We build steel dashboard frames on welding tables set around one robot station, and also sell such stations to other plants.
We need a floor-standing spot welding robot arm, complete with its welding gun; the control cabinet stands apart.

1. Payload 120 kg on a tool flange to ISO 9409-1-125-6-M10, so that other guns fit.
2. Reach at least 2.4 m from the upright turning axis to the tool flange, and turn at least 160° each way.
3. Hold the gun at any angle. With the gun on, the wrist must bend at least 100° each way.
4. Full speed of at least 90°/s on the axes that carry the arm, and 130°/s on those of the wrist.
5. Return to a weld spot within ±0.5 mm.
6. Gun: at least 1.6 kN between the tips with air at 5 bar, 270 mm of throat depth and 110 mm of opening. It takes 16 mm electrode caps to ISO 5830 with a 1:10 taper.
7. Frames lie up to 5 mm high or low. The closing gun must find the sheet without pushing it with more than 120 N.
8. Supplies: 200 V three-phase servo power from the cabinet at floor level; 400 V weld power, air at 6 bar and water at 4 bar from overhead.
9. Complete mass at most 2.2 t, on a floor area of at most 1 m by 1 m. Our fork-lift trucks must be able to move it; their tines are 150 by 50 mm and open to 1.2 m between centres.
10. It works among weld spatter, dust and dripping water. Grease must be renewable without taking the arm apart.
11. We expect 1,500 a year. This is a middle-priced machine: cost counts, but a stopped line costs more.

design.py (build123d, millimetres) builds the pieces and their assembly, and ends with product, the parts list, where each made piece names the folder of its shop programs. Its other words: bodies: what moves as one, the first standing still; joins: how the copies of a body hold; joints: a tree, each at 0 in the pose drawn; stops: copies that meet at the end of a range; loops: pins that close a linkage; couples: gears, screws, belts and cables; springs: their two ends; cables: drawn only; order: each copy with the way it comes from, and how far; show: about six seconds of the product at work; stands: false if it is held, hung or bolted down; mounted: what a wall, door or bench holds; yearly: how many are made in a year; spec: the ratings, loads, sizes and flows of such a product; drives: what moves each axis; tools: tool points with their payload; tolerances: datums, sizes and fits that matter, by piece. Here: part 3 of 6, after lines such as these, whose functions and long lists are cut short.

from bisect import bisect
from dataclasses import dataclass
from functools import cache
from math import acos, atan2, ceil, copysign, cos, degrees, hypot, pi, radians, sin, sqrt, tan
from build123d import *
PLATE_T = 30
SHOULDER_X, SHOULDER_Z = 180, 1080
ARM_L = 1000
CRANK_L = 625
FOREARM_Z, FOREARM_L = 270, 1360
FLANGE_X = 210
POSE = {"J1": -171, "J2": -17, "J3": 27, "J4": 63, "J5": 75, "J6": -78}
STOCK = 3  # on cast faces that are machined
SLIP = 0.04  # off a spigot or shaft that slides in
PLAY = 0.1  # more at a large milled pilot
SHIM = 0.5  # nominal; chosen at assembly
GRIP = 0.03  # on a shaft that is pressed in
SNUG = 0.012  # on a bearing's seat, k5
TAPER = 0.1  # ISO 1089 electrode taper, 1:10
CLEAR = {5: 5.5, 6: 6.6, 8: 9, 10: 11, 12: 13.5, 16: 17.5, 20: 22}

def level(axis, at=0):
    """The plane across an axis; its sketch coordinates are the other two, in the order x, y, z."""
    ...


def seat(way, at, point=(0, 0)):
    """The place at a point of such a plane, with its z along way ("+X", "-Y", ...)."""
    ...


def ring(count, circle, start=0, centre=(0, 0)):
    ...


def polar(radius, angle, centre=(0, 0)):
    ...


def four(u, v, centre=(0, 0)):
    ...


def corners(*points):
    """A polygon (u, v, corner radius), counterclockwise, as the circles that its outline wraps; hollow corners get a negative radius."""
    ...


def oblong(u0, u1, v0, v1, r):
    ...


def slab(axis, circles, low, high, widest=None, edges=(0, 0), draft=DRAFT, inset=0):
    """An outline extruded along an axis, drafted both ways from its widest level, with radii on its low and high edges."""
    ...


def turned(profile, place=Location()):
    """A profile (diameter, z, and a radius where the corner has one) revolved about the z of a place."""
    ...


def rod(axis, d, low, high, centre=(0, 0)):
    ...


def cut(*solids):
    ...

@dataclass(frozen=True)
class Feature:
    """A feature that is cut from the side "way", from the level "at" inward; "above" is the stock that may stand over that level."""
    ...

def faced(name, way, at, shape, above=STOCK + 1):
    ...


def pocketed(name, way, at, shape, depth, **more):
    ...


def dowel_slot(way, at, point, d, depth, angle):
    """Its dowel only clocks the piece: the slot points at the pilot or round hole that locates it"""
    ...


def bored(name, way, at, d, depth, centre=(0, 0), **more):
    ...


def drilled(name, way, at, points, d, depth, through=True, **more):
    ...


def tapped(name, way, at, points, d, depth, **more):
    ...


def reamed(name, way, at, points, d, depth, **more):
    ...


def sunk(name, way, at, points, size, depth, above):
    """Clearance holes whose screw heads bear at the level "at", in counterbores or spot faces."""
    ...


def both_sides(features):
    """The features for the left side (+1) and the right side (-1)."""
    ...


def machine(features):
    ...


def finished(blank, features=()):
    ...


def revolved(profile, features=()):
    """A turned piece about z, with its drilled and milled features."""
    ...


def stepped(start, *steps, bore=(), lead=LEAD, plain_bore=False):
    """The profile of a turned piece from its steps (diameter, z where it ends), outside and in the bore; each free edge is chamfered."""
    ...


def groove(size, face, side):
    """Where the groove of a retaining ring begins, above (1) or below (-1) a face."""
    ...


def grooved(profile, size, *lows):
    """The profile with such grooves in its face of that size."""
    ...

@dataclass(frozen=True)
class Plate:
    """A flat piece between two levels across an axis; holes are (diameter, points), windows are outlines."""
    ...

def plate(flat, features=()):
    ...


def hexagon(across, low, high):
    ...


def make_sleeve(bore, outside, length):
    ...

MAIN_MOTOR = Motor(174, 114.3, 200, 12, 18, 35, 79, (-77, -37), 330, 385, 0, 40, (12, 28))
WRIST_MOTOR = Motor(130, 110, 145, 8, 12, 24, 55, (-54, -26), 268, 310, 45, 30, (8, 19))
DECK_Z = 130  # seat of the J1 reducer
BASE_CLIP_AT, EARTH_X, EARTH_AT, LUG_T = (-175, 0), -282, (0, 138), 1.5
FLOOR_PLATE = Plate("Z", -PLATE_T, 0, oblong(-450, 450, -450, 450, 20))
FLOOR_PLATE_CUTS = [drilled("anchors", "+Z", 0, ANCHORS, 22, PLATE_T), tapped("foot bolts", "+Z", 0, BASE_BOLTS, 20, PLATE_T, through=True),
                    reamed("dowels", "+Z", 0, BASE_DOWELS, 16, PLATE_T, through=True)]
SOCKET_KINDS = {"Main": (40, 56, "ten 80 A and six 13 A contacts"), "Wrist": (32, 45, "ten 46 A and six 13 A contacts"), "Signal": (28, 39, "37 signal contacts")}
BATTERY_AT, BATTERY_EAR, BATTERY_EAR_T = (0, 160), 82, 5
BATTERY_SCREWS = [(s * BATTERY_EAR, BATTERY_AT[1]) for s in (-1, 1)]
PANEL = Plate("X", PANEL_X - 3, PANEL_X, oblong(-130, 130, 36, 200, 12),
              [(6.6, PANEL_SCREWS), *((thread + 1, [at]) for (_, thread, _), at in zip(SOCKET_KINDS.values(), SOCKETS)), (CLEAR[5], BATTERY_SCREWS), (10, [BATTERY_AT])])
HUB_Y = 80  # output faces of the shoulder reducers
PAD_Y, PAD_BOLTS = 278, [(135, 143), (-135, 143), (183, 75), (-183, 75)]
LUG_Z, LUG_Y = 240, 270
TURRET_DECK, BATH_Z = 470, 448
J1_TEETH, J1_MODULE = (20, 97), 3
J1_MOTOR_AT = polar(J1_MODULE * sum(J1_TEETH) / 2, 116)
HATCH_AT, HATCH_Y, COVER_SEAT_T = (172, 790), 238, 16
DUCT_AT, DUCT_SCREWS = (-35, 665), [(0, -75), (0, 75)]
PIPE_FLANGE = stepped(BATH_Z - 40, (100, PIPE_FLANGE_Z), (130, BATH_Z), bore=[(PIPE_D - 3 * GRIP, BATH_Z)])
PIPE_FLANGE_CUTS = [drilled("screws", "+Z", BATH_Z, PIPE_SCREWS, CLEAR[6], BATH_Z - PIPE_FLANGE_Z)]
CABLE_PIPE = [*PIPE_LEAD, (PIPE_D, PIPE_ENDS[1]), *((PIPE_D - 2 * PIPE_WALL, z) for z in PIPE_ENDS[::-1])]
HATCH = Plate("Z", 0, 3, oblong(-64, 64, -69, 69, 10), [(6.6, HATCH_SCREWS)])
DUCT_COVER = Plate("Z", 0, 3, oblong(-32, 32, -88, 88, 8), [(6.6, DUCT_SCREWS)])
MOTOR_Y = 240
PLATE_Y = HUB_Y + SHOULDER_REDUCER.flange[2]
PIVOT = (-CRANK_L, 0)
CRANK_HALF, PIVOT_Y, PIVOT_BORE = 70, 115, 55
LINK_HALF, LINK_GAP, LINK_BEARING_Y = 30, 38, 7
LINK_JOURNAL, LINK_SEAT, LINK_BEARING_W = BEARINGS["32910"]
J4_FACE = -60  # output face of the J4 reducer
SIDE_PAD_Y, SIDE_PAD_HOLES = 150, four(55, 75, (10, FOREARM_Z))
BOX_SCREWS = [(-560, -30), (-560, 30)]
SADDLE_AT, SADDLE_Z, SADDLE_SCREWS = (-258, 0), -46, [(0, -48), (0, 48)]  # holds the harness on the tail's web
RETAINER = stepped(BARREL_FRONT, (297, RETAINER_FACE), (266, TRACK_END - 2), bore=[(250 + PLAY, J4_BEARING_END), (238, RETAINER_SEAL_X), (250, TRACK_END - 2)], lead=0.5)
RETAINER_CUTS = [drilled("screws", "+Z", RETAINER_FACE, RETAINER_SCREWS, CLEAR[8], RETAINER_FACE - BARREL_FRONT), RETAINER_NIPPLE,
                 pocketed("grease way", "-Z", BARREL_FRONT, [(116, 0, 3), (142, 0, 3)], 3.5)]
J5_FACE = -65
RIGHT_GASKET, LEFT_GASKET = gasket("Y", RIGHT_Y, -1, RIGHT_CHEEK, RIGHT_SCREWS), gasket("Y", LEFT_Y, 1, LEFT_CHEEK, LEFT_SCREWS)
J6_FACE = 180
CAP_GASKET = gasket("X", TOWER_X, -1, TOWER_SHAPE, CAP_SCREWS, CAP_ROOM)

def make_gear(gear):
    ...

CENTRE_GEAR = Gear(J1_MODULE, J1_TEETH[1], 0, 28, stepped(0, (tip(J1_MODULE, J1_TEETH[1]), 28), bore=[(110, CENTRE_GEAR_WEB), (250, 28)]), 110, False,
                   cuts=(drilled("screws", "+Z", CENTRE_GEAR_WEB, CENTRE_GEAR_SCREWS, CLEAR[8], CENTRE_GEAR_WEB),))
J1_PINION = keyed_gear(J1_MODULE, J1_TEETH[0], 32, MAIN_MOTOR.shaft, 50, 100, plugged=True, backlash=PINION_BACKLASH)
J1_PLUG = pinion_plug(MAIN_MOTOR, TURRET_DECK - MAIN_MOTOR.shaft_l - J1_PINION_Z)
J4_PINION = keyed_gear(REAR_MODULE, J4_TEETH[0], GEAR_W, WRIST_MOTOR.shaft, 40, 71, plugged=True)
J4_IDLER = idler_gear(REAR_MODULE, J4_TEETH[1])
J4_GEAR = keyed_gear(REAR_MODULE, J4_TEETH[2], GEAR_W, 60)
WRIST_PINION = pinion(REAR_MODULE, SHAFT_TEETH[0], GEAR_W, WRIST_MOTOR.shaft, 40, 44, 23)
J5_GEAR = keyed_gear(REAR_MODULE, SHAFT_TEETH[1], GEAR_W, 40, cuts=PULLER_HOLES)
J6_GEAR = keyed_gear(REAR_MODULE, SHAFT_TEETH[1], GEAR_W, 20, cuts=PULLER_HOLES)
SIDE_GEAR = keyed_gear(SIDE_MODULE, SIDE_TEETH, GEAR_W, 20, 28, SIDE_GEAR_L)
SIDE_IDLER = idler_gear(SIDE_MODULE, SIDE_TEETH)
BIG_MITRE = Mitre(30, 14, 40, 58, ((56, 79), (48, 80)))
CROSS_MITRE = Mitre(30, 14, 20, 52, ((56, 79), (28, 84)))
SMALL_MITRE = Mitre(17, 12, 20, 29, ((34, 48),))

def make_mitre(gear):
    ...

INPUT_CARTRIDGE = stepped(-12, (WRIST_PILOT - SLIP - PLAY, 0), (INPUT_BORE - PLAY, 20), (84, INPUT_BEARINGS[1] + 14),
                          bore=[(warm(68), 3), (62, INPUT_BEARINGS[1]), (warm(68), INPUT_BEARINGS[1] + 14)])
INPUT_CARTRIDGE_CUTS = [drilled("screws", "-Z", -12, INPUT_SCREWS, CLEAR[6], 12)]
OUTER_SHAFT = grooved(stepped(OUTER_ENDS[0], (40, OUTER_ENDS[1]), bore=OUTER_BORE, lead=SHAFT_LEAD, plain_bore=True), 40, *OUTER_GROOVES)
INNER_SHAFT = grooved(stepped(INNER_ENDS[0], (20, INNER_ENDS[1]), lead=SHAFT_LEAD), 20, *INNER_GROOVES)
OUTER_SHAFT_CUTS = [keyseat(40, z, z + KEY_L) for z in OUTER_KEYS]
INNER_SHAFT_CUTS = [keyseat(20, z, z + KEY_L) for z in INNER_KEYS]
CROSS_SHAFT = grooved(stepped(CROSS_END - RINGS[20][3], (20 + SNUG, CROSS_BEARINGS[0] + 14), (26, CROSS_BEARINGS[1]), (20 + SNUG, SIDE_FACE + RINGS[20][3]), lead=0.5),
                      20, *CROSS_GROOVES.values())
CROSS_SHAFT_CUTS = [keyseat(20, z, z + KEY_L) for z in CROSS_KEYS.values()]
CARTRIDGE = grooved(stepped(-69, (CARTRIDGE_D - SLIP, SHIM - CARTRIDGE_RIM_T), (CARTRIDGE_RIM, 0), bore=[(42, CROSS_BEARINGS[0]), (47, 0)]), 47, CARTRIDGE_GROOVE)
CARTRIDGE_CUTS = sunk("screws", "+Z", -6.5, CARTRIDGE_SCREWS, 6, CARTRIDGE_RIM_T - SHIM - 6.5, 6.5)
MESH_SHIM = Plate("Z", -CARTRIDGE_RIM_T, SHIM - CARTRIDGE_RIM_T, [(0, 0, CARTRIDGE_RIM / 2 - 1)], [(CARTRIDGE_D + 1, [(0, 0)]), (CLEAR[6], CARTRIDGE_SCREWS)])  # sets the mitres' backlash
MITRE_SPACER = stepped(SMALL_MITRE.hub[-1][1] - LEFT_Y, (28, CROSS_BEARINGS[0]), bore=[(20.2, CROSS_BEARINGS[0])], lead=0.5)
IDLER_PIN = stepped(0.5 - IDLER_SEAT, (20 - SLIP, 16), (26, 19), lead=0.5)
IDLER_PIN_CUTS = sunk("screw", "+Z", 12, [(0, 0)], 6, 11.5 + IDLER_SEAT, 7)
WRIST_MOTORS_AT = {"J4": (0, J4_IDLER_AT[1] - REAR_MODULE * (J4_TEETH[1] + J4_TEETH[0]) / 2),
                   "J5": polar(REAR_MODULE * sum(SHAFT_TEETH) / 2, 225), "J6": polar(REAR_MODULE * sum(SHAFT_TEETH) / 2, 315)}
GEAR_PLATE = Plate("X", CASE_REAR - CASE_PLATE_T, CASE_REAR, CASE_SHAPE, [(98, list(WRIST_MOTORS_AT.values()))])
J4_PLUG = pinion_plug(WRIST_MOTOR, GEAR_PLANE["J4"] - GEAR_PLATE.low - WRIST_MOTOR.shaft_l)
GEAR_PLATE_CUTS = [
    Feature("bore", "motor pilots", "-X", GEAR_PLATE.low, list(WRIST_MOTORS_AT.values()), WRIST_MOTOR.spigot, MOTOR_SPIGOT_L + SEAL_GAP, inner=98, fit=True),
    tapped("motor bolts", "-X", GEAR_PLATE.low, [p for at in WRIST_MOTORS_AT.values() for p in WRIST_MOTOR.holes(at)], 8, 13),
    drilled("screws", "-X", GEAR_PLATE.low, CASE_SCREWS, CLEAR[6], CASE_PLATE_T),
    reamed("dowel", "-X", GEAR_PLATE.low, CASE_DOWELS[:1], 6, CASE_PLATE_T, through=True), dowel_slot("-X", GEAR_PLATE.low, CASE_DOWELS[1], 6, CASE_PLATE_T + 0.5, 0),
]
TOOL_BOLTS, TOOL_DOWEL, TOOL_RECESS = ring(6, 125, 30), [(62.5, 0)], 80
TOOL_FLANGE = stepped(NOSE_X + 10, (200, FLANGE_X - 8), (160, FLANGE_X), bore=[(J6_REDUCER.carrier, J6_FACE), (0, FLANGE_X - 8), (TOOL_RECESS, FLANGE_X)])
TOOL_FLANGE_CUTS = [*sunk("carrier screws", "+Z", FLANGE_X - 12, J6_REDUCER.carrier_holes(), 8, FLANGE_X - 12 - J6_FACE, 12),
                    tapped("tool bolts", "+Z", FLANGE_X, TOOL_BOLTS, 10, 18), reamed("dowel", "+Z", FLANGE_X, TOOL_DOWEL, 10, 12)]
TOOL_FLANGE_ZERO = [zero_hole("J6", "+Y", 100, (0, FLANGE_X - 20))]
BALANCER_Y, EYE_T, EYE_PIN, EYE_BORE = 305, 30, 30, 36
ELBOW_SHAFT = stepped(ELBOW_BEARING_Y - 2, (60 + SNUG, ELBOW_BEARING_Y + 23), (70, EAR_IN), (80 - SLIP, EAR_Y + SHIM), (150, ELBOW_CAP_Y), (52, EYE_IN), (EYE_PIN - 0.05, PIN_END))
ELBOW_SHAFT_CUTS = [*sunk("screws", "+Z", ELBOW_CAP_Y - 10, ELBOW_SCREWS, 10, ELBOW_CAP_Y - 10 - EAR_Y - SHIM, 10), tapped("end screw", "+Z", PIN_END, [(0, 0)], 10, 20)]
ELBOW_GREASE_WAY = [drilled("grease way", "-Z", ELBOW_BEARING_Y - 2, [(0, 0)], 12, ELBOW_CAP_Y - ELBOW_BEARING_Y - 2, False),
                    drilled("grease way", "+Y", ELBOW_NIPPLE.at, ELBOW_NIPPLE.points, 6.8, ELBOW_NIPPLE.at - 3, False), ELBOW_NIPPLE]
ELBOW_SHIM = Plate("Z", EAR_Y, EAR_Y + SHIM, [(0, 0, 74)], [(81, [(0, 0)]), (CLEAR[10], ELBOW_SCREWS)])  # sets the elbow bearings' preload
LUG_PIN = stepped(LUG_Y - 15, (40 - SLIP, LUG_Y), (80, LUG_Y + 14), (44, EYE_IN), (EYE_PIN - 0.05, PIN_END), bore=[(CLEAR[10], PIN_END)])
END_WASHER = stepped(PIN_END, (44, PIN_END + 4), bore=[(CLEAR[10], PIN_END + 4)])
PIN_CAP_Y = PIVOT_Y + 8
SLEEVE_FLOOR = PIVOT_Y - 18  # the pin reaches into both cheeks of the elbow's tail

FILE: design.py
LINK_SHOULDER, LINK_SCREW_Y = LINK_BEARING_Y + LINK_BEARING_W, PIVOT_Y - 10
LINK_PIN = stepped(SHIM - SLEEVE_FLOOR, (LINK_JOURNAL + SNUG, LINK_SHOULDER), (PIVOT_BORE - SLIP, PIVOT_Y), (100, PIN_CAP_Y), lead=0.5)
LINK_PIN_CUTS = [tapped("draw screw", "-Z", SHIM - SLEEVE_FLOOR, [(0, 0)], 16, 28)]
LINK_SLEEVE = stepped(LINK_SHOULDER, (PIVOT_BORE - SLIP, PIVOT_Y + SHIM), (100, PIN_CAP_Y),
                      bore=[(LINK_JOURNAL + 2 * SLIP, SLEEVE_FLOOR), (0, LINK_SCREW_Y), (28, PIN_CAP_Y)], lead=0.5)
LINK_SLEEVE_CUTS = [drilled("draw screw", "+Z", LINK_SCREW_Y, [(0, 0)], CLEAR[16], LINK_SCREW_Y - SLEEVE_FLOOR)]

# ---------------------------------------------------------------- balancers; the can hangs from z = 0, the rod stands on its own z = 0

CAN_D, CAN_BORE, CAN_TOP, CAN_BOTTOM = 200, 186, -95, -682
CAN_THREAD, CAN_PITCH = 190, 2
CAN_ENDS = (CAN_BOTTOM + 12, CAN_TOP - 10)
SPRING_SEAT, SPRING_D, SPRING_WIRE, SPRING_COILS, SPRING_FREE = CAN_BOTTOM + 22, 180, 20, 10, 560
ROD_D, PISTON_Z, EYE_L = 25, 590, 60
ROD_END = PISTON_Z + 45

CAN = stepped(CAN_ENDS[0], (CAN_D, CAN_ENDS[1]), bore=[(CAN_BORE, CAN_ENDS[1] - 24), (CAN_THREAD + 1, CAN_ENDS[1] - 18), (CAN_THREAD, CAN_ENDS[1])], lead=0)
CAN_HEAD = stepped(CAN_ENDS[1] - 18, (CAN_THREAD, CAN_ENDS[1] - 4), (CAN_THREAD - 4, CAN_ENDS[1]), (CAN_D, CAN_TOP), bore=[(160, CAN_TOP - 18), (0, CAN_TOP)], lead=0)
# They vent the can. Two M12 x 100 jacking screws in them hold the piston down while the unit is pinned on or taken off
CAN_HEAD_CUTS = [tapped("jacking holes", "+Z", CAN_TOP, ring(2, 120), 12, 18, through=True)]
GLAND = stepped(CAN_BOTTOM, (CAN_D, CAN_ENDS[0]), (CAN_BORE - 0.4, SPRING_SEAT), (SPRING_D - 2 * SPRING_WIRE - 2, CAN_BOTTOM + 30), bore=[(32, CAN_BOTTOM + 30)], lead=1)
BALANCER_ROD = stepped(EYE_L - 25, (20, EYE_L - 5), (16.4, EYE_L), (ROD_D - 0.06, PISTON_Z - 8), (20, ROD_END), lead=0)
ROD_FLATS = [pocketed("spanner flat", way, s * ROD_D / 2, [(-10, EYE_L + 9, 6.5), (10, EYE_L + 9, 6.5)], 1.5, above=1) for way, s in (("+X", 1), ("-X", -1))]
PISTON = stepped(PISTON_Z - 8, (SPRING_D - 2 * SPRING_WIRE - 2, PISTON_Z), (CAN_BORE - 0.6, PISTON_Z + 18), bore=[(20.1, PISTON_Z + 18)], lead=1)
ROD_EYE = Plate("Y", -EYE_T / 2, EYE_T / 2, corners((-18, -38, 12), (18, -38, 12), (38, -16, 12), (38, 26, 12), (18, EYE_L, 3), (-18, EYE_L, 3), (-38, 26, 12), (-38, -16, 12)))
CAN_LUG = Plate("Y", -EYE_T / 2, EYE_T / 2, corners((-36, CAN_TOP, 1), (36, CAN_TOP, 1), (36, 18, 6), (18, 36, 6), (-18, 36, 6), (-36, 18, 6)))
CAN_LUG_CUTS = [bored("bush seat", "+Y", EYE_T / 2, EYE_BORE, EYE_T + 1, fit=True)]
ROD_EYE_CUTS = [*CAN_LUG_CUTS, tapped("rod", "+Z", EYE_L, [(0, 0)], 20, 29)]

# ---------------------------------------------------------------- fork-lift pockets; z and x count from the shoulder axis

POCKET_W, POCKET_H, POCKET_WALL, POCKET_R = 200, 100, 5, 10
POCKET_ENDS, POCKET_Y, POCKET_Z = (-400, 214), 545, 168
POCKET_HOLES = [drilled("top holes", "+Z", POCKET_H / 2, [p for x in (200, 260) for p in four(x, 65, (sum(POCKET_ENDS) / 2, 0))], 14, POCKET_WALL)]
SHELF_Z, POCKET_PLATE_T = POCKET_Z - POCKET_H / 2, 12
POCKET_REACH = POCKET_Y - POCKET_W / 2 - PAD_Y - POCKET_PLATE_T
POCKET_PLATE = Plate("Y", 0, POCKET_PLATE_T, corners((-210, 50, 8), (-110, 50, 8), (-95, 100, 10), (95, 100, 10), (110, 50, 8), (210, 50, 8), (210, 125, 20), (150, 184, 20),
                                                     (-150, 184, 20), (-210, 125, 20)), [(CLEAR[16], PAD_BOLTS)])
POCKET_SHELF = Plate("Z", SHELF_Z - 8, SHELF_Z, oblong(-205, 205, POCKET_PLATE_T, POCKET_PLATE_T + POCKET_REACH + 40, 2))
POCKET_RIB = Plate("X", -4, 4, corners(*((POCKET_PLATE_T + y, z, 1) for y, z in ((0, SHELF_Z), (POCKET_REACH, SHELF_Z), (POCKET_REACH, 206), (60, 206), (0, 178)))))


def make_pocket_tube():
    with BuildPart() as tube:
        with BuildSketch(level("X", POCKET_ENDS[0])):
            RectangleRounded(POCKET_W, POCKET_H, POCKET_R)
            RectangleRounded(POCKET_W - 2 * POCKET_WALL, POCKET_H - 2 * POCKET_WALL, POCKET_R - POCKET_WALL, mode=Mode.SUBTRACT)
        extrude(amount=POCKET_ENDS[1] - POCKET_ENDS[0])
        machine(POCKET_HOLES)
    return tube.part


# ---------------------------------------------------------------- connector box and hose rail, on the elbow housing

BOX_AT, BOX_Y, BOX_ENTRY, BOX_EXIT = (-612, 0), -190, (-575, -155), (-640, -152)
BOX_SHAPE = oblong(BOX_AT[0] - 70, BOX_AT[0] + 70, -66, 66, 12)
LID_SCREWS = four(60, 56, BOX_AT)
BOX_CUTS = [faced("foot", "+Y", -PIVOT_Y, oblong(-700, -525, -85, 85, 10)), faced("lid seat", "-Y", BOX_Y, oblong(-700, -525, -85, 85, 10)),
            tapped("lid screws", "-Y", BOX_Y, LID_SCREWS, 6, 13), drilled("screws", "+Y", -PIVOT_Y, BOX_SCREWS, CLEAR[6], 6)]
BOX_WALL_Z = 65
BOX_ENTRIES = [drilled("cable entry", way, s * BOX_WALL_Z, [at], 18, 6, above=1) for way, s, at in (("-Z", -1, BOX_ENTRY), ("+Z", 1, BOX_EXIT))]
BOX_LID = Plate("Y", BOX_Y - 3, BOX_Y, BOX_SHAPE, [(CLEAR[6], LID_SCREWS)])


@cache
def box_casting():
    with BuildPart() as box:
        add(slab("Y", BOX_SHAPE, BOX_Y - STOCK, STOCK - PIVOT_Y, BOX_Y - STOCK))
        cut(slab("Y", BOX_SHAPE, BOX_Y - 5, -PIVOT_Y - 6, BOX_Y - 5, (0, 3), inset=5), rod("Y", 104, -130, -100, PIVOT))
        add([rod("Y", 14, BOX_Y - STOCK, -PIVOT_Y - 2, point) for point in LID_SCREWS])
    return box.part


def make_connector_box():
    return finished(box_casting(), BOX_CUTS + BOX_ENTRIES)


RAIL_D, RAIL_WALL, RAIL_Z, RAIL_ENDS = 35, 5, 500, (-640, 1055)
RAIL_ARMS_X, HOSE_CLAMPS_X = (-60, 27), (-590, 250, 730)
HOSE_AT, HOSE_D = (80, RAIL_Z + 4), 70
ARM_SCREWS_Z = (RAIL_Z - 16, RAIL_Z + 16)
RAIL_POST = Plate("Y", -SIDE_PAD_Y - 15, -SIDE_PAD_Y,
                  corners((-75, 176, 8), (92, 176, 8), (92, 410, 8), (42, 410, 8), (42, 535, 8), (-75, 535, 8), (-75, 400, 6), (-60, 400, 6), (-60, 370, 6), (-75, 370, 6),
                          (-75, 300, 6), (-60, 300, 6), (-60, 240, 6), (-75, 240, 6)))
RAIL_SCREWS = drilled("screws", "-Y", RAIL_POST.low, SIDE_PAD_HOLES + [(x, z) for x in RAIL_ARMS_X for z in ARM_SCREWS_Z], CLEAR[10], RAIL_POST.high - RAIL_POST.low)
RAIL_ARM = Plate("X", -10, 10, [(0, RAIL_Z, 32), (2 - SIDE_PAD_Y, RAIL_Z + 28, 2), (2 - SIDE_PAD_Y, RAIL_Z - 28, 2)], [(RAIL_D + 0.3, [(0, RAIL_Z)])])
RAIL_SET_SCREW = tapped("set screw", "+Z", RAIL_Z + 32, [(0, 0)], 8, 16, through=True, above=3)
RAIL_ARM_CUTS = [tapped("post screws", "-Y", -SIDE_PAD_Y, [(0, z) for z in ARM_SCREWS_Z], 10, 20), RAIL_SET_SCREW]
HOSE_CLAMP = Plate("X", -10, 10, [(0, RAIL_Z, 32), (*HOSE_AT, 50)], [(RAIL_D + 0.3, [(0, RAIL_Z)]), (HOSE_D + 2, [HOSE_AT])])
HOSE_CLAMP_CUTS = [RAIL_SET_SCREW]

# ---------------------------------------------------------------- welding gun; x runs along the flange's axis from the wrist's centre

ADAPTER_X, GUN_BASE_X, GUN_HALF, GUN_SIDE_T = 240, 260, 95, 12
# The gun is built on the bench, located by a pilot and a dowel, and bolted on from behind
GUN_BOLTS, GUN_PILOT, ADAPTER_RIM_X = four(70, 85), 50, ADAPTER_X - 12
ADAPTER = stepped(FLANGE_X - 6, (TOOL_RECESS - SLIP, FLANGE_X), (186, ADAPTER_RIM_X), (238, ADAPTER_X), (GUN_PILOT - SLIP, ADAPTER_X + 6))
ADAPTER_CUTS = [*sunk("tool bolts", "+Z", FLANGE_X + 16, TOOL_BOLTS, 10, 16, ADAPTER_X - FLANGE_X - 16), drilled("gun bolts", "+Z", ADAPTER_X, GUN_BOLTS, CLEAR[10], ADAPTER_X - ADAPTER_RIM_X),
                reamed("dowel", "+Z", ADAPTER_X, TOOL_DOWEL, 10, ADAPTER_X - FLANGE_X, through=True), dowel_slot("-Z", FLANGE_X, TOOL_DOWEL[0], 10, 14, 0)]
GUN_BASE = Plate("X", ADAPTER_X, GUN_BASE_X, oblong(-GUN_HALF, GUN_HALF, -170, 110, 3), [(GUN_PILOT - 4, [(0, 0), (0, -128)])])
GUN_EDGE_SCREWS = [((ADAPTER_X + GUN_BASE_X) / 2, z) for z in (-145, -45, 55)]
GUN_BASE_CUTS = [bored("pilot", "-X", ADAPTER_X, GUN_PILOT, 8, inner=GUN_PILOT - 4, fit=True), reamed("dowel", "-X", ADAPTER_X, TOOL_DOWEL, 10, 12),
                 tapped("gun bolts", "-X", ADAPTER_X, GUN_BOLTS, 10, GUN_BASE_X - ADAPTER_X, through=True),
                 *both_sides(lambda way, s: [tapped("side screws", way, s * GUN_HALF, GUN_EDGE_SCREWS, 10, 20)])]
GUN_PIVOT, TRUNNION, CLEVIS = (590, 70), (441, 215), (620, 195)
GUN_PIN_D, GUN_BUSH_D, PIN_SEAT_D, LEVER_PIN_D, LEVER_BUSH_D, BOSS_Y = 25, 32, 28, 32, 38, 35
TRANSFORMER_X, TRANSFORMER_Z = (GUN_BASE_X + 5, 470), (-150, 40)
TRANSFORMER_SCREWS, TRANSFORMER_EARTHS = four(75, 75, (367, -55)), [(450, 70), (450, -70)]
VALVE_AT, VALVE_SCREWS, GUN_CLIP_AT = (378, 92), [(-40, 0), (40, 0)], (345, -148)

# The equaliser: two cheeks join the fixed arm's holder, the pivot pin and the cylinder's trunnions into a yoke, which takes the whole weld force.
# It floats on that pin between two springs, so that the fixed tip finds the sheet 7 mm either way, with 90 N at most
YOKE_IN, YOKE_OUT = 47, 47 + GUN_SIDE_T
HOLDER_BOLTS, HOLDER_DOWELS = [(525, -90), (600, -90)], [(507, -90), (600, -108)]  # the dowel holes are reamed through cheek and holder once the yoke is bolted up
FLOAT_X, FLOAT_GAP, BAR_W, BAR_T, SEAT_D, SEAT_T = 445, 2.8, 40, 16, 25, 4
FLOAT_SPRING_D, FLOAT_WIRE, FLOAT_COILS, FLOAT_FREE, FLOAT_SPRING_L = 35, 4.5, 3, 38, 32
FRAME_BAR_Z = TRANSFORMER_Z[1] + 3 + BAR_T / 2
SEAT_L = SEAT_T + FLOAT_SPRING_L + BAR_T / 2
YOKE_BAR_Z = FRAME_BAR_Z + BAR_T / 2 + SEAT_L
FLOAT_ANGLE = degrees(FLOAT_GAP / (GUN_PIVOT[0] - FLOAT_X + SEAT_D / 2 - 0.5))
SPRING_GUIDE = stepped(0, (15, BAR_T / 2 + FLOAT_GAP), (SEAT_D, SEAT_L - SEAT_T), (FLOAT_SPRING_D + 3, SEAT_L), bore=[(CLEAR[10], SEAT_L)], lead=0.5)
BAR_SCREWS = [(-10, 0), (10, 0)]
FRAME_BAR_SCREWS, YOKE_BAR_SCREWS = ([(FLOAT_X + x, z) for x, _ in BAR_SCREWS] for z in (FRAME_BAR_Z, YOKE_BAR_Z))


def bar_ends(half):
    return both_sides(lambda way, s: [tapped("end screws", way, s * half, BAR_SCREWS, 8, 16)])


FRAME_BAR_CUTS = [*bar_ends(GUN_HALF), tapped("spring bolt", "+Z", BAR_T / 2, [(0, 0)], 10, BAR_T, through=True)]
YOKE_BAR_CUTS = [*bar_ends(YOKE_IN), drilled("spring guides", "+Z", BAR_T / 2, [(0, 0)], 19, BAR_T)]
YOKE_CHEEK = Plate("Y", 0, GUN_SIDE_T, [*((*point, 30) for point in HOLDER_BOLTS), (*GUN_PIVOT, 38), (*TRUNNION, 30), (FLOAT_X - 11, YOKE_BAR_Z, 18), (470, 50, -28)],
                   [(CLEAR[16], HOLDER_BOLTS), (50, [(560, -15)]), (40, [(500, 130)])])
YOKE_CHEEK_CUTS = [bored("pin seat", "+Y", GUN_SIDE_T, PIN_SEAT_D, GUN_SIDE_T + 0.5, GUN_PIVOT, fit=True), bored("bush seat", "+Y", GUN_SIDE_T, GUN_BUSH_D, GUN_SIDE_T + 0.5, TRUNNION, fit=True),
                   reamed("dowels", "+Y", GUN_SIDE_T, HOLDER_DOWELS, 8, GUN_SIDE_T, through=True), drilled("bar screws", "+Y", GUN_SIDE_T, YOKE_BAR_SCREWS, CLEAR[8], GUN_SIDE_T)]
# The sides are left bare where they lie on the transformer, which earths them
GUN_SIDE = Plate("Y", 0, GUN_SIDE_T, corners((ADAPTER_X + 0.5, -170, 8), (480, -170, 30), (625, -105, 30), (625, 104, 30), (440, 124, 60), (ADAPTER_X + 0.5, 110, 8)),
                 [(12, TRANSFORMER_SCREWS)], [oblong(315, 420, -110, 0, 25), oblong(490, 575, -70, 25, 25)])
GUN_SIDE_CUTS = [bored("bush seat", "+Y", GUN_SIDE_T, GUN_BUSH_D, GUN_SIDE_T + 0.5, GUN_PIVOT, fit=True),
                 drilled("base screws", "+Y", GUN_SIDE_T, GUN_EDGE_SCREWS, CLEAR[10], GUN_SIDE_T), drilled("bar screws", "+Y", GUN_SIDE_T, FRAME_BAR_SCREWS, CLEAR[8], GUN_SIDE_T),
                 tapped("hose clip", "+Y", GUN_SIDE_T, [GUN_CLIP_AT], 8, GUN_SIDE_T, through=True),
                 tapped("valve screws", "+Y", GUN_SIDE_T, [(VALVE_AT[0] + u, VALVE_AT[1]) for u, _ in VALVE_SCREWS], 6, GUN_SIDE_T, through=True)]
GUN_OUT = GUN_HALF + GUN_SIDE_T
# The pin's inner shoulders keep the cheeks off the lever, and its nuts are tightened against the outer ones, where a land centres each washer
PIN_SHOULDER, PIN_RELIEF, PIN_THREAD = GUN_OUT + 0.2, 4, 24
PIN_LAND = PIN_SHOULDER + 2
GUN_PIN = stepped(-PIN_LAND - PIN_RELIEF - PIN_THREAD, (20, -PIN_LAND - PIN_RELIEF), (16.4, -PIN_LAND), (20, -PIN_SHOULDER), (GUN_PIN_D - 0.05, -YOKE_OUT - 2),
                  (PIN_SEAT_D + GRIP, -YOKE_IN), (LEVER_PIN_D - 0.05, YOKE_IN), (PIN_SEAT_D + GRIP, YOKE_OUT + 2), (GUN_PIN_D - 0.05, PIN_SHOULDER),
                  (20, PIN_LAND), (16.4, PIN_LAND + PIN_RELIEF), (20, PIN_LAND + PIN_RELIEF + PIN_THREAD), lead=0)
GUN_SPACER = stepped(BOSS_Y + 0.15, (54, YOKE_IN), bore=[(LEVER_PIN_D + PLAY, YOKE_IN)])
ARM_Z = {"moving": 97, "fixed": -75}
GUN_ARM_D, GUN_ARM_BORE, SOCKET_X = 40, 14, (625, 700)
TIP_X, TIP_Z, CAP_L, NOSE_D, NOSE_BORE = 1005, -38.5, 20, 34, 12
NOSE_START, FIXED_ARM_END, MOVING_ARM_END = 900, TIP_X + 22, 1030
# Each socket is slit along one side, where two screws draw it shut round its arm
CLAMP_SCREWS, CLAMP_HALF, SLIT = [(660, -34), (686, -34)], 19, 3
CLAMP_WAYS = {"moving": ("+Z", 1), "fixed": ("-Z", -1)}
# The lever is insulated at its pivot and at the rod's eye; a strap earths the holder, and with it the secondary
HOLDER_EARTH = tapped("earth", "-Z", -122, [(562, 0)], 8, 13)
CLEVIS_HALF, CLEVIS_SEAT, CLEVIS_GAP, ROD_EYE_HALF, ROD_EYE_BORE = 28, 26, 15, 12, 23
CLEVIS_GROOVES = [groove(20, s * CLEVIS_SEAT, s) for s in (1, -1)]
CLEVIS_PIN = grooved(stepped(-CLEVIS_SEAT - 4, (20 - SLIP, CLEVIS_SEAT + 4), lead=0.5), 20, *CLEVIS_GROOVES)
SHUNT_W, SHUNT_T, SHUNT_X, SHUNT_DROP = 48, 12, 655, 50
SECONDARY_X, SECONDARY_PADS = TRANSFORMER_X[1] + 8, [(0, 20), (0, -125)]


def cross_bar(half, features):
    with BuildPart() as bar:
        Box(BAR_W, 2 * half, BAR_T)
        machine(features)
    return bar.part


def make_frame_bar():
    return cross_bar(GUN_HALF, FRAME_BAR_CUTS)


def make_yoke_bar():
    return cross_bar(YOKE_IN, YOKE_BAR_CUTS)


def socket_cuts(arm):
    z, (way, s) = ARM_Z[arm], CLAMP_WAYS[arm]
    return [bored("socket face", "+X", SOCKET_X[1], 108, 0, (0, z), above=4, inner=30),
            bored("arm socket", "+X", SOCKET_X[1], GUN_ARM_D + SLIP, SOCKET_X[1] - SOCKET_X[0], (0, z), fit=True),
            *sunk("clamp screws", way, z + s * CLAMP_HALF, CLAMP_SCREWS, 10, CLAMP_HALF - SLIT / 2, 6),
            tapped("clamp screws", "+Z" if s < 0 else "-Z", z - s * (CLAMP_HALF + STOCK), CLAMP_SCREWS, 10, CLAMP_HALF + STOCK - SLIT / 2, through=True),
            bored("shunt pad", "-Z", z - SHUNT_DROP, 66, 0, (SHUNT_X, 0), above=4), tapped("shunt screw", "-Z", z - SHUNT_DROP, [(SHUNT_X, 0)], 10, 16),
            Feature("slit", "slit", "-Z", z - SLIT / 2, depth=SLIT, shape=[(SOCKET_X[1] + 60, -66, 50), (668, -66, 50)])]


def boss_cuts(y, points):
    return both_sides(lambda way, s: [Feature("bore", "bosses", way, s * y, points, 64, above=4)])


LEVER_CUTS = [*boss_cuts(BOSS_Y, [GUN_PIVOT]), *socket_cuts("moving"), bored("bush seat", "+Y", BOSS_Y, LEVER_BUSH_D, 2 * BOSS_Y + 1, GUN_PIVOT, inner=26, fit=True),
              *both_sides(lambda way, s: [Feature("sink", "ring seats", way, s * CLEVIS_SEAT, [CLEVIS], 36, above=3)]),
              reamed("clevis pin", "+Y", CLEVIS_SEAT, [CLEVIS], 20, 2 * CLEVIS_SEAT, through=True)]
HOLDER_CUTS = [*boss_cuts(YOKE_IN, HOLDER_BOLTS), *socket_cuts("fixed"), drilled("bolts", "+Y", YOKE_IN, HOLDER_BOLTS, CLEAR[16], 2 * YOKE_IN),
               *both_sides(lambda way, s: [reamed("dowels", way, s * YOKE_IN, HOLDER_DOWELS, 8, 14)]),
               Feature("sink", "earth seat", "-Z", HOLDER_EARTH.at, HOLDER_EARTH.points, 26, above=4), HOLDER_EARTH]


def arm_socket(z, bosses, y):
    add(turned([(0, SOCKET_X[0] - 12), (64, SOCKET_X[0] - 12, 8), (64, SOCKET_X[1] + STOCK), (0, SOCKET_X[1] + STOCK)], seat("+X", 0, (0, z))))
    add([slab("Y", [(*point, 28)], -y - STOCK, y + STOCK, 0) for point in bosses])
    add(slab("Z", oblong(SHUNT_X - 21, SHUNT_X + 21, -SHUNT_W / 2, SHUNT_W / 2, 6), z - SHUNT_DROP - STOCK, z - 10))
    add(slab("X", oblong(-46, -18, z - CLAMP_HALF - STOCK, z + CLAMP_HALF + STOCK, 3), CLAMP_SCREWS[0][0] - 14, SOCKET_X[1] + STOCK))
    cut(rod("X", GUN_ARM_D - 2 * STOCK, SOCKET_X[0] + STOCK, SOCKET_X[1] + 5, (0, z)))


@cache
def lever_casting():
    with BuildPart() as lever:
        add(slab("Y", [(*GUN_PIVOT, 34), (655, 110, 15), (*CLEVIS, 24)], -22, 22, 0, (4, 4)))
        add(slab("Y", [(*CLEVIS, 26)], -CLEVIS_HALF, CLEVIS_HALF, 0, (3, 3)))
        arm_socket(ARM_Z["moving"], [GUN_PIVOT], BOSS_Y)
        cut(slab("Y", oblong(540, 700, 150, 240, 5), -CLEVIS_GAP, CLEVIS_GAP), rod("Y", 26, -50, 50, GUN_PIVOT))
    return lever.part


def make_gun_lever():
    return finished(lever_casting(), LEVER_CUTS)


@cache
def holder_casting():
    with BuildPart() as holder:
        add(slab("Y", [(*HOLDER_BOLTS[0], 30), (615, -84, 36)], -18, 18, 0, (1.5, 1.5)))
        add(rod("Z", 22, HOLDER_EARTH.at - STOCK, -110, HOLDER_EARTH.points[0]))
        arm_socket(ARM_Z["fixed"], HOLDER_BOLTS, YOKE_IN)
    return holder.part


def make_gun_holder():
    return finished(holder_casting(), HOLDER_CUTS)


# The arms lie along z, which counts as the gun's x. Water enters behind a bush in each, runs through a tube to the cap, and returns round the tube
CAP_SHANK, CAP_SHANK_L, CAP_GAP, MOVING_SEAT = 12, 9, 1, 18  # a cap stands off its holder, so that its taper seats
BUSH_D, BUSH_X, WATER_TUBE, WATER_BEND, JET_GAP = 16, (724, 736), (6, 4), 9, 15  # each tube ends so far from the tip
MOVING_ARM = stepped(SOCKET_X[0], (GUN_ARM_D, MOVING_ARM_END), bore=[(GUN_ARM_BORE, MOVING_ARM_END)], lead=0)
WATER_PORT = tapped("water port", "+Y", GUN_ARM_D / 2, [(0, BUSH_X[0] - 10), (0, BUSH_X[1] + 10)], 10, 15, through=True)
REAR_PLUG = tapped("rear plug", "-Z", SOCKET_X[0], [(0, 0)], 20, 24, point=118)
WATER_CUTS = [reamed("bush seat", "-Z", SOCKET_X[0], [(0, 0)], BUSH_D, BUSH_X[1] - SOCKET_X[0], point=118), REAR_PLUG, WATER_PORT]
MOVING_ARM_CUTS = [reamed("shank seat", "+X", GUN_ARM_D / 2, [(0, TIP_X)], MOVING_SEAT, 30, point=118), tapped("plug", "+Z", MOVING_ARM_END, [(0, 0)], 16, 15), *WATER_CUTS]
FIXED_ARM = [(GUN_ARM_D, SOCKET_X[0]), (GUN_ARM_D, NOSE_START), (NOSE_D, NOSE_START + 14), (NOSE_D, FIXED_ARM_END), (NOSE_BORE, FIXED_ARM_END), (NOSE_BORE, SOCKET_X[0])]


def cap_seat(way, at, point, depth):
    return [drilled("cap seat", way, at, [point], CAP_SHANK - TAPER * CAP_SHANK_L - 0.05, depth, False, point=118), Feature("taper", "cap seat", way, at, [point], CAP_SHANK, CAP_SHANK_L)]


NOSE_FLAT = Feature("sink", "cap flat", "-X", ARM_Z["fixed"] - TIP_Z + CAP_L + CAP_GAP, [(0, TIP_X)], 20, above=3)
FIXED_ARM_CUTS = [tapped("plug", "+Z", FIXED_ARM_END, [(0, 0)], 14, 13), *WATER_CUTS, *cap_seat("-X", NOSE_FLAT.at, (0, TIP_X), -NOSE_FLAT.at - 0.5)]
WATER_BUSH = stepped(BUSH_X[0], (BUSH_D + 2 * GRIP, BUSH_X[1]), lead=0.5)
WATER_BUSH_CUTS = [reamed("tube", "+Z", BUSH_X[1], [(0, 0)], WATER_TUBE[0], BUSH_X[1] - BUSH_X[0], through=True)]
MOVING_SHANK_L = ARM_Z["moving"] - TIP_Z - CAP_L - CAP_GAP
MOVING_SHANK = stepped(-9, (MOVING_SEAT + GRIP, GUN_ARM_D / 2), (20, MOVING_SHANK_L))
MOVING_SHANK_CUTS = [*cap_seat("+Z", MOVING_SHANK_L, (0, 0), CAP_SHANK_L + 2),
                     drilled("water way", "+Z", MOVING_SHANK_L, [(0, 0)], 10, MOVING_SHANK_L - 3, False, point=118),
                     drilled("water inlet", "-X", -MOVING_SEAT / 2, [(0, 2)], 12, MOVING_SEAT / 2 - 1, False, point=118, above=1)]
CYLINDER_L = hypot(CLEVIS[0] - TRUNNION[0], CLEVIS[1] - TRUNNION[1])
CYLINDER_STROKE, CYLINDER_RESERVE = 40, 10  # the reserve follows 32 mm of the arms' bending and the caps' wear


def make_electrode_cap():
    end, root = CAP_L + CAP_SHANK_L, CAP_SHANK + TAPER * CAP_GAP + GRIP
    return finished(turned([(0, 0), (6, 0), (16, 6, 4), (16, CAP_L), (root, CAP_L), (root - TAPER * CAP_SHANK_L, end), (8.5, end), (8.5, 12), (0, 10)]))  # ISO 5830


def make_water_tube(arm):
    """Its flared inlet lies on the bush, and its end is heat-formed to turn into the cap."""
    tip = ARM_Z[arm] - TIP_Z
    outside, bore = WATER_TUBE
    start = BUSH_X[0] - 1
    with BuildPart() as tube:
        with BuildLine(Plane.XZ) as way:
            FilletPolyline((0, start), (0, TIP_X), (tip - copysign(JET_GAP, tip), TIP_X), radius=WATER_BEND)
        with BuildSketch(level("Z", start)):
            Circle((outside + 3 * GRIP) / 2)
            Circle(bore / 2, mode=Mode.SUBTRACT)
        sweep(path=way.line)
        add(turned([(outside - 1, start), (10, start), (10, BUSH_X[0]), (outside - 1, BUSH_X[0])]))
    return tube.part


def make_clevis_bush():
    return finished(turned(stepped(ROD_EYE_HALF - 10, (ROD_EYE_BORE + GRIP, ROD_EYE_HALF), (30, ROD_EYE_HALF + 1.5), bore=[(20.04, ROD_EYE_HALF + 1.5)], lead=0.3)))


def make_shunt_end():
    return plate(Plate("Z", 0, SHUNT_T, oblong(-20, 20, -SHUNT_W / 2, SHUNT_W / 2, 2), [(CLEAR[10], [(0, 0)])]))


def make_cylinder():
    """125 bore, on trunnions at the origin, with its rod along +z."""
    with BuildPart() as barrel:
        add([slab("Z", oblong(-72, 72, -72, 72, 12), low, low + 22) for low in (-195, -57)])
        add(turned(stepped(-180, (136, -40), (84, 105))))
        add([rod("Z", 12, -205, -28, point) for point in four(58, 58)])
        add(slab("Z", oblong(-46, 46, 0.15 - YOKE_IN, YOKE_IN - 0.15, 4), -22, 22))
        add(rod("Y", GUN_PIN_D - 0.05, -YOKE_OUT - 3, YOKE_OUT + 3))
        cut(rod("Z", 125, -86 - CYLINDER_STROKE, -61 + CYLINDER_RESERVE), rod("Z", 32.1, -60, 110))
    return barrel.part


def make_cylinder_rod():
    with BuildPart() as piston:
        add(turned(stepped(-86, (124.9, -61), (32, CYLINDER_L - 34), (20, CYLINDER_L - 14))))
        add(rod("Y", 40, -ROD_EYE_HALF, ROD_EYE_HALF, (0, CYLINDER_L)))
        cut(rod("Y", ROD_EYE_BORE, -ROD_EYE_HALF, ROD_EYE_HALF, (0, CYLINDER_L)))
    return piston.part


def make_transformer():
    with BuildPart() as transformer:
        add(slab("X", oblong(-GUN_HALF, GUN_HALF, *TRANSFORMER_Z, 10), *TRANSFORMER_X))
        add([slab("X", oblong(-30, 30, z - 19, z + 19, 3), TRANSFORMER_X[1], SECONDARY_X) for _, z in SECONDARY_PADS])
        add(slab("Z", oblong(300, 420, -55, 55, 8), TRANSFORMER_Z[0] - 55, TRANSFORMER_Z[0], edges=(5, 0)))  # primary terminal box
        machine(both_sides(lambda way, s: [tapped("mounting", way, s * GUN_HALF, TRANSFORMER_SCREWS, 10, 18)]) + [tapped("secondary", "+X", SECONDARY_X, SECONDARY_PADS, 10, 16)])
        machine([tapped("earth", "-Z", TRANSFORMER_Z[0], TRANSFORMER_EARTHS, 8, 13)])
    return transformer.part


def make_valve_block(coil):
    """The 5/2 air valve with its coil, or the water manifold; z = 0 is its foot."""
    with BuildPart() as block:
        add(slab("Z", oblong(-60, 60, -24, 24, 3), 0, 40))
        if coil:
            add(slab("X", oblong(-17, 17, 4, 38, 4), -115, -60))
        add([Pos(x, 0, 0) * hexagon(17, 40, 56) for x in (-20, 20)])
        machine([drilled("screws", "+Z", 40, VALVE_SCREWS, CLEAR[6], 40)])
    return block.part


def make_nipple():
    with BuildPart() as nipple:
        add([rod("Z", 10, -10, 22), hexagon(14, 0, 7)])
        cut(rod("Z", 6, -10, 22))
    return nipple.part


def make_buffer(height):
    return finished(turned([(0, -13), (10, -13), (10, 0), (48, 0), (48, height, 3), (0, height)]))


def make_socket(kind):
    """A keyed round socket; a jam nut holds it behind the panel."""
    d = SOCKET_KINDS[kind][1]
    with BuildPart() as socket:
        add(turned(stepped(-22, (d, 0), (d + 12, 4), (d + 6, 30), bore=[(0, 10), (d - 3, 30)], lead=0)))
        add(slab("Z", oblong(d / 2 - 4.5, d / 2 - 0.5, -2, 2, 0.5), 10, 30))
    return socket.part


def make_supply_coupling():
    """Its shank lies in the rear hose clamp, which ends at z = 0."""
    with BuildPart() as coupling:
        add(turned(stepped(-34, (HOSE_D, 0), (120, 30))))
        add([turned(stepped(30, (d, 48), (d - 5, 66), bore=[(0, 50), (d - 10, 66)]), Pos(*polar(43, angle))) for d, angle in ((32, 15), (20, 65), (20, 105), (20, -40))])
    return coupling.part


def make_grommet(hole):
    """Its rim lies on z = 0."""
    return finished(turned(stepped(-5, (hole + 0.2, 0), (hole + 4, 3), bore=[(hole - 9, 3)], lead=0.5)))


def make_terminal_strip():
    with BuildPart() as strip:
        add([slab("Z", oblong(-8, 8, -38, 38, 2), 0, 4), slab("Z", oblong(-8, 8, -22, 22, 2), 4, 40)])
        machine([drilled("screws", "+Z", 4, [(0, z) for _, z in BOX_SCREWS], CLEAR[6], 4)])
    return strip.part


def make_jam_nut(thread):
    return make_sleeve(thread, thread + 10, 7)


def make_battery_case():
    """Its lead passes the panel in a moulded bush."""
    with BuildPart() as case:
        add(slab("Z", oblong(-BATTERY_EAR - 8, BATTERY_EAR + 8, -35, 35, 8), 0, BATTERY_EAR_T))
        add([slab("Z", oblong(-73, 73, -35, 35, 8), BATTERY_EAR_T, 42, edges=(0, 4)), rod("Z", 9.5, -6, 0)])
        cut(rod("Z", 5.5, -6, 0))
        machine([drilled("screws", "+Z", BATTERY_EAR_T, [(y, 0) for y, _ in BATTERY_SCREWS], CLEAR[5], BATTERY_EAR_T)])
    return case.part


def make_earth_lug(barrel):
    with BuildPart() as lug:
        add([slab("Z", [(0, 0, 8), (-16, 0, barrel / 2 - 1)], 0, LUG_T), rod("X", barrel, -26, -14, (0, barrel / 2 + 0.1))])
        Hole(4.2)
    return lug.part


def make_saddle():
    with BuildPart() as saddle:
        add([slab("Z", oblong(-8, 8, -56, 56, 3), 0, 2), slab("X", corners((-39, 0, 0.5), (39, 0, 0.5), (39, 32, 14), (-39, 32, 14)), -8, 8)])
        cut(slab("X", oblong(-35, 35, -20, 29, 11), -8, 8))
        machine([drilled("screws", "+Z", 2, SADDLE_SCREWS, CLEAR[6], 2)])
    return saddle.part


def make_rail_plug():
    return finished(turned(stepped(-14, (RAIL_D - 2 * RAIL_WALL + SLIP, 0), (RAIL_D, 4), bore=[(19, 0), (0, 4)])))


# ---------------------------------------------------------------- pieces that their sizes above describe in full

def make_floor_plate():
    return plate(FLOOR_PLATE, FLOOR_PLATE_CUTS)


def make_connector_panel():
    return plate(PANEL)


def make_centre_gear():
    return make_gear(CENTRE_GEAR)


def make_cable_pipe():
    return revolved(CABLE_PIPE)


def make_pipe_flange():
    return revolved(PIPE_FLANGE, PIPE_FLANGE_CUTS)


def make_hatch():
    return plate(HATCH)


def make_duct_cover():
    return plate(DUCT_COVER)


def make_j1_pinion():
    return make_gear(J1_PINION)


def make_j1_plug():
    return revolved(J1_PLUG)


def make_pocket_plate():
    return plate(POCKET_PLATE)


def make_pocket_shelf():
    return plate(POCKET_SHELF)


def make_pocket_rib():
    return plate(POCKET_RIB)


def make_link_pin():
    return revolved(LINK_PIN, LINK_PIN_CUTS)

def make_link_sleeve():
    return revolved(LINK_SLEEVE, LINK_SLEEVE_CUTS)


def make_elbow_shaft():
    return revolved(ELBOW_SHAFT, ELBOW_SHAFT_CUTS + ELBOW_GREASE_WAY)


def make_lug_pin():
    return revolved(LUG_PIN)


def make_end_washer():
    return revolved(END_WASHER)


def make_can():
    return revolved(CAN)


def make_can_head():
    return revolved(CAN_HEAD, CAN_HEAD_CUTS)


def make_can_lug():
    return plate(CAN_LUG, CAN_LUG_CUTS)


def make_gland():
    return revolved(GLAND)


def make_balancer_spring():
    return make_sleeve(SPRING_D - 2 * SPRING_WIRE, SPRING_D, SPRING_L)


def make_balancer_rod():
    return revolved(BALANCER_ROD, ROD_FLATS)


def make_piston():
    return revolved(PISTON)


def make_rod_eye():
    return plate(ROD_EYE, ROD_EYE_CUTS)


def make_gear_plate():
    return plate(GEAR_PLATE, GEAR_PLATE_CUTS)


def make_j4_pinion():
    return make_gear(J4_PINION)


def make_j4_plug():
    return revolved(J4_PLUG)


def make_bearing_retainer():
    return revolved(RETAINER, RETAINER_CUTS)


def make_wrist_pinion():
    return make_gear(WRIST_PINION)


def make_j4_idler():
    return make_gear(J4_IDLER)


def make_j4_gear():
    return make_gear(J4_GEAR)


def make_j5_gear():
    return make_gear(J5_GEAR)


def make_j6_gear():
    return make_gear(J6_GEAR)


def make_idler_pin():
    return revolved(IDLER_PIN, IDLER_PIN_CUTS)


def make_input_cartridge():
    return revolved(INPUT_CARTRIDGE, INPUT_CARTRIDGE_CUTS)


def make_big_mitre():
    return make_mitre(BIG_MITRE)


def make_cross_mitre():
    return make_mitre(CROSS_MITRE)


def make_small_mitre():
    return make_mitre(SMALL_MITRE)


def make_mitre_spacer():
    return revolved(MITRE_SPACER)


def make_cross_shaft():
    return revolved(CROSS_SHAFT, CROSS_SHAFT_CUTS)


def make_cartridge():
    return revolved(CARTRIDGE, CARTRIDGE_CUTS)


def make_mesh_shim():
    return plate(MESH_SHIM)


def make_side_gear():
    return make_gear(SIDE_GEAR)


def make_side_idler():
    return make_gear(SIDE_IDLER)


def make_tool_flange():
    return revolved(TOOL_FLANGE, TOOL_FLANGE_CUTS + TOOL_FLANGE_ZERO)


def make_box_lid():
    return plate(BOX_LID)


def make_rail_post():
    return plate(RAIL_POST, [RAIL_SCREWS])


def make_rail_arm():
    return plate(RAIL_ARM, RAIL_ARM_CUTS)


def make_rail():
    return make_sleeve(RAIL_D - 2 * RAIL_WALL, RAIL_D, RAIL_ENDS[1] - RAIL_ENDS[0])


def make_hose_clamp():
    return plate(HOSE_CLAMP, HOSE_CLAMP_CUTS)


def make_gun_adapter():
    return revolved(ADAPTER, ADAPTER_CUTS)


def make_gun_base():
    return plate(GUN_BASE, GUN_BASE_CUTS)


def make_gun_side():
    return plate(GUN_SIDE, GUN_SIDE_CUTS)


def make_gun_pin():
    return revolved(GUN_PIN)


def make_gun_spacer():
    return revolved(GUN_SPACER)


def make_moving_arm():
    return revolved(MOVING_ARM, MOVING_ARM_CUTS)


def make_fixed_arm():
    return revolved(FIXED_ARM, [NOSE_FLAT, *FIXED_ARM_CUTS])


def make_moving_shank():
    return revolved(MOVING_SHANK, MOVING_SHANK_CUTS)


def make_yoke_cheek():
    return plate(YOKE_CHEEK, YOKE_CHEEK_CUTS)


def make_spring_guide():
    return revolved(SPRING_GUIDE)


def make_equaliser_spring():
    return make_sleeve(FLOAT_SPRING_D - 2 * FLOAT_WIRE, FLOAT_SPRING_D, FLOAT_SPRING_L)


def make_water_bush():
    return revolved(WATER_BUSH, WATER_BUSH_CUTS)


def make_clevis_pin():
    return revolved(CLEVIS_PIN)


def make_outer_shaft():
    return revolved(OUTER_SHAFT, OUTER_SHAFT_CUTS)


def make_inner_shaft():
    return revolved(INNER_SHAFT, INNER_SHAFT_CUTS)


def make_elbow_shim():
    return plate(ELBOW_SHIM)


def make_right_gasket():
    return plate(RIGHT_GASKET)


def make_left_gasket():
    return plate(LEFT_GASKET)


def make_cap_gasket():
    return plate(CAP_GASKET)


# ---------------------------------------------------------------- where everything stands

def way_of(frame, direction=(0, 0, 1)):
    return (frame * Pos(*direction)).position - frame.position


def meshed(place, teeth, mate, mate_teeth, contact=None):
    """The place, turned about its z until a gap of its gear faces a tooth of the mate."""
    if contact is None:
        contact = (place.position + mate.position) / 2
    spots = [(frame.inverse() * Pos(contact)).position for frame in (place, mate)]
    own, other = (degrees(atan2(p.Y, p.X)) for p in spots)
    sense = copysign(1, way_of(place, (-spots[0].Y, spots[0].X, 0)).dot(way_of(mate, (-spots[1].Y, spots[1].X, 0))))
    return place * Rot(0, 0, (own - (sense * other * mate_teeth + 180) / teeth) % (360 / teeth))


def mitred(place, mate, gear):
    return meshed(place, gear.teeth, mate, gear.teeth, place.position - way_of(place) - way_of(mate))


def up(z):
    return Pos(0, 0, z)


OVER = Rot(180, 0, 0)
SIDES = (("+Y", 1), ("-Y", -1))
TURRET = up(PLATE_T) * Rot(0, 0, 180)
BASE = TURRET * Rot(0, 0, -POSE["J1"])
HUB = TURRET * Pos(SHOULDER_X, 0, SHOULDER_Z)
ARM = HUB * Rot(0, POSE["J2"], 0)
CRANK = HUB * Rot(0, POSE["J3"], 0)
LINK = CRANK * Pos(-CRANK_L, 0, 0) * Rot(0, POSE["J2"] - POSE["J3"], 0)
ELBOW = ARM * up(ARM_L) * Rot(0, POSE["J3"] - POSE["J2"], 0)
BARREL = ELBOW * up(FOREARM_Z)
FOREARM = BARREL * Rot(POSE["J4"], 0, 0)
FORK = FOREARM * Pos(FOREARM_L, 0, 0)
WRIST = FORK * Rot(0, POSE["J5"], 0)
GUN = WRIST * Rot(POSE["J6"], 0, 0)

BALANCER = (HUB.inverse() * ELBOW).position - Vector(0, 0, LUG_Z)
RODS = [HUB * Pos(0, s * BALANCER_Y, LUG_Z) * Rot(0, degrees(atan2(BALANCER.X, BALANCER.Z)), 0) for _, s in SIDES]
CANS = [frame * up(BALANCER.length) for frame in RODS]
SPRING_L = PISTON_Z - BALANCER.length - SPRING_SEAT
POCKETS = [HUB * Rot(0, 0, turn) * Pos(0, PAD_Y, 0) for turn in (0, 180)]
ELBOW_SIDES = [ARM * seat(way, 0, (0, ARM_L)) for way, _ in SIDES]
LUGS = [HUB * seat(way, 0, (0, LUG_Z)) for way, _ in SIDES]
LINK_PIVOTS = {"crank": CRANK * seat("+Y", 0, PIVOT), "elbow": ELBOW * seat("+Y", 0, PIVOT)}
HATCHES = [TURRET * seat(way, s * HATCH_Y, HATCH_AT) for way, s in SIDES]
DUCT = TURRET * seat("-Y", -HATCH_Y, DUCT_AT)

J1_MOTOR = TURRET * seat("+Z", TURRET_DECK, J1_MOTOR_AT) * Rot(0, 0, 90)
J1_INPUT = TURRET * up(DECK_Z)
J1_ROTOR = meshed(J1_MOTOR, J1_TEETH[0], J1_INPUT, J1_TEETH[1])
SHOULDER_CASES = [HUB * seat(way, s * HUB_Y) for way, s in SIDES]
SHOULDER_CARRIERS = {"crank": CRANK * seat("+Y", HUB_Y), "arm": ARM * seat("-Y", -HUB_Y)}
MAIN_MOTORS = {"J1": J1_MOTOR, "J3": HUB * seat("+Y", MOTOR_Y) * Rot(0, 0, 90), "J2": HUB * seat("-Y", -MOTOR_Y) * Rot(0, 0, -90)}
MOTOR_PLATES = [HUB * seat(way, s * PLATE_Y) for way, s in SIDES]

J4_CASE, J4_CARRIER = (frame * seat("-X", J4_FACE) for frame in (BARREL, FOREARM))
J5_CASE, J5_CARRIER = (frame * seat("-Y", J5_FACE) for frame in (FORK, WRIST))
J6_CASE, J6_CARRIER = (frame * seat("-X", J6_FACE) for frame in (WRIST, GUN))
WRIST_MOTORS = {axis: BARREL * seat("-X", GEAR_PLATE.low, at) * Rot(0, 0, turn) for (axis, at), turn in zip(WRIST_MOTORS_AT.items(), (0, 180, 270))}
PLUG_TURNS = {"J1": -135, "J2": -135, "J3": -45, "J4": -45, "J5": -135, "J6": -45}
PLUGS = {axis: [place * socket * Rot(0, 0, PLUG_TURNS[axis]) for socket in (MAIN_MOTOR if axis in MAIN_MOTORS else WRIST_MOTOR).sockets]
         for axis, place in {**MAIN_MOTORS, **WRIST_MOTORS}.items()}
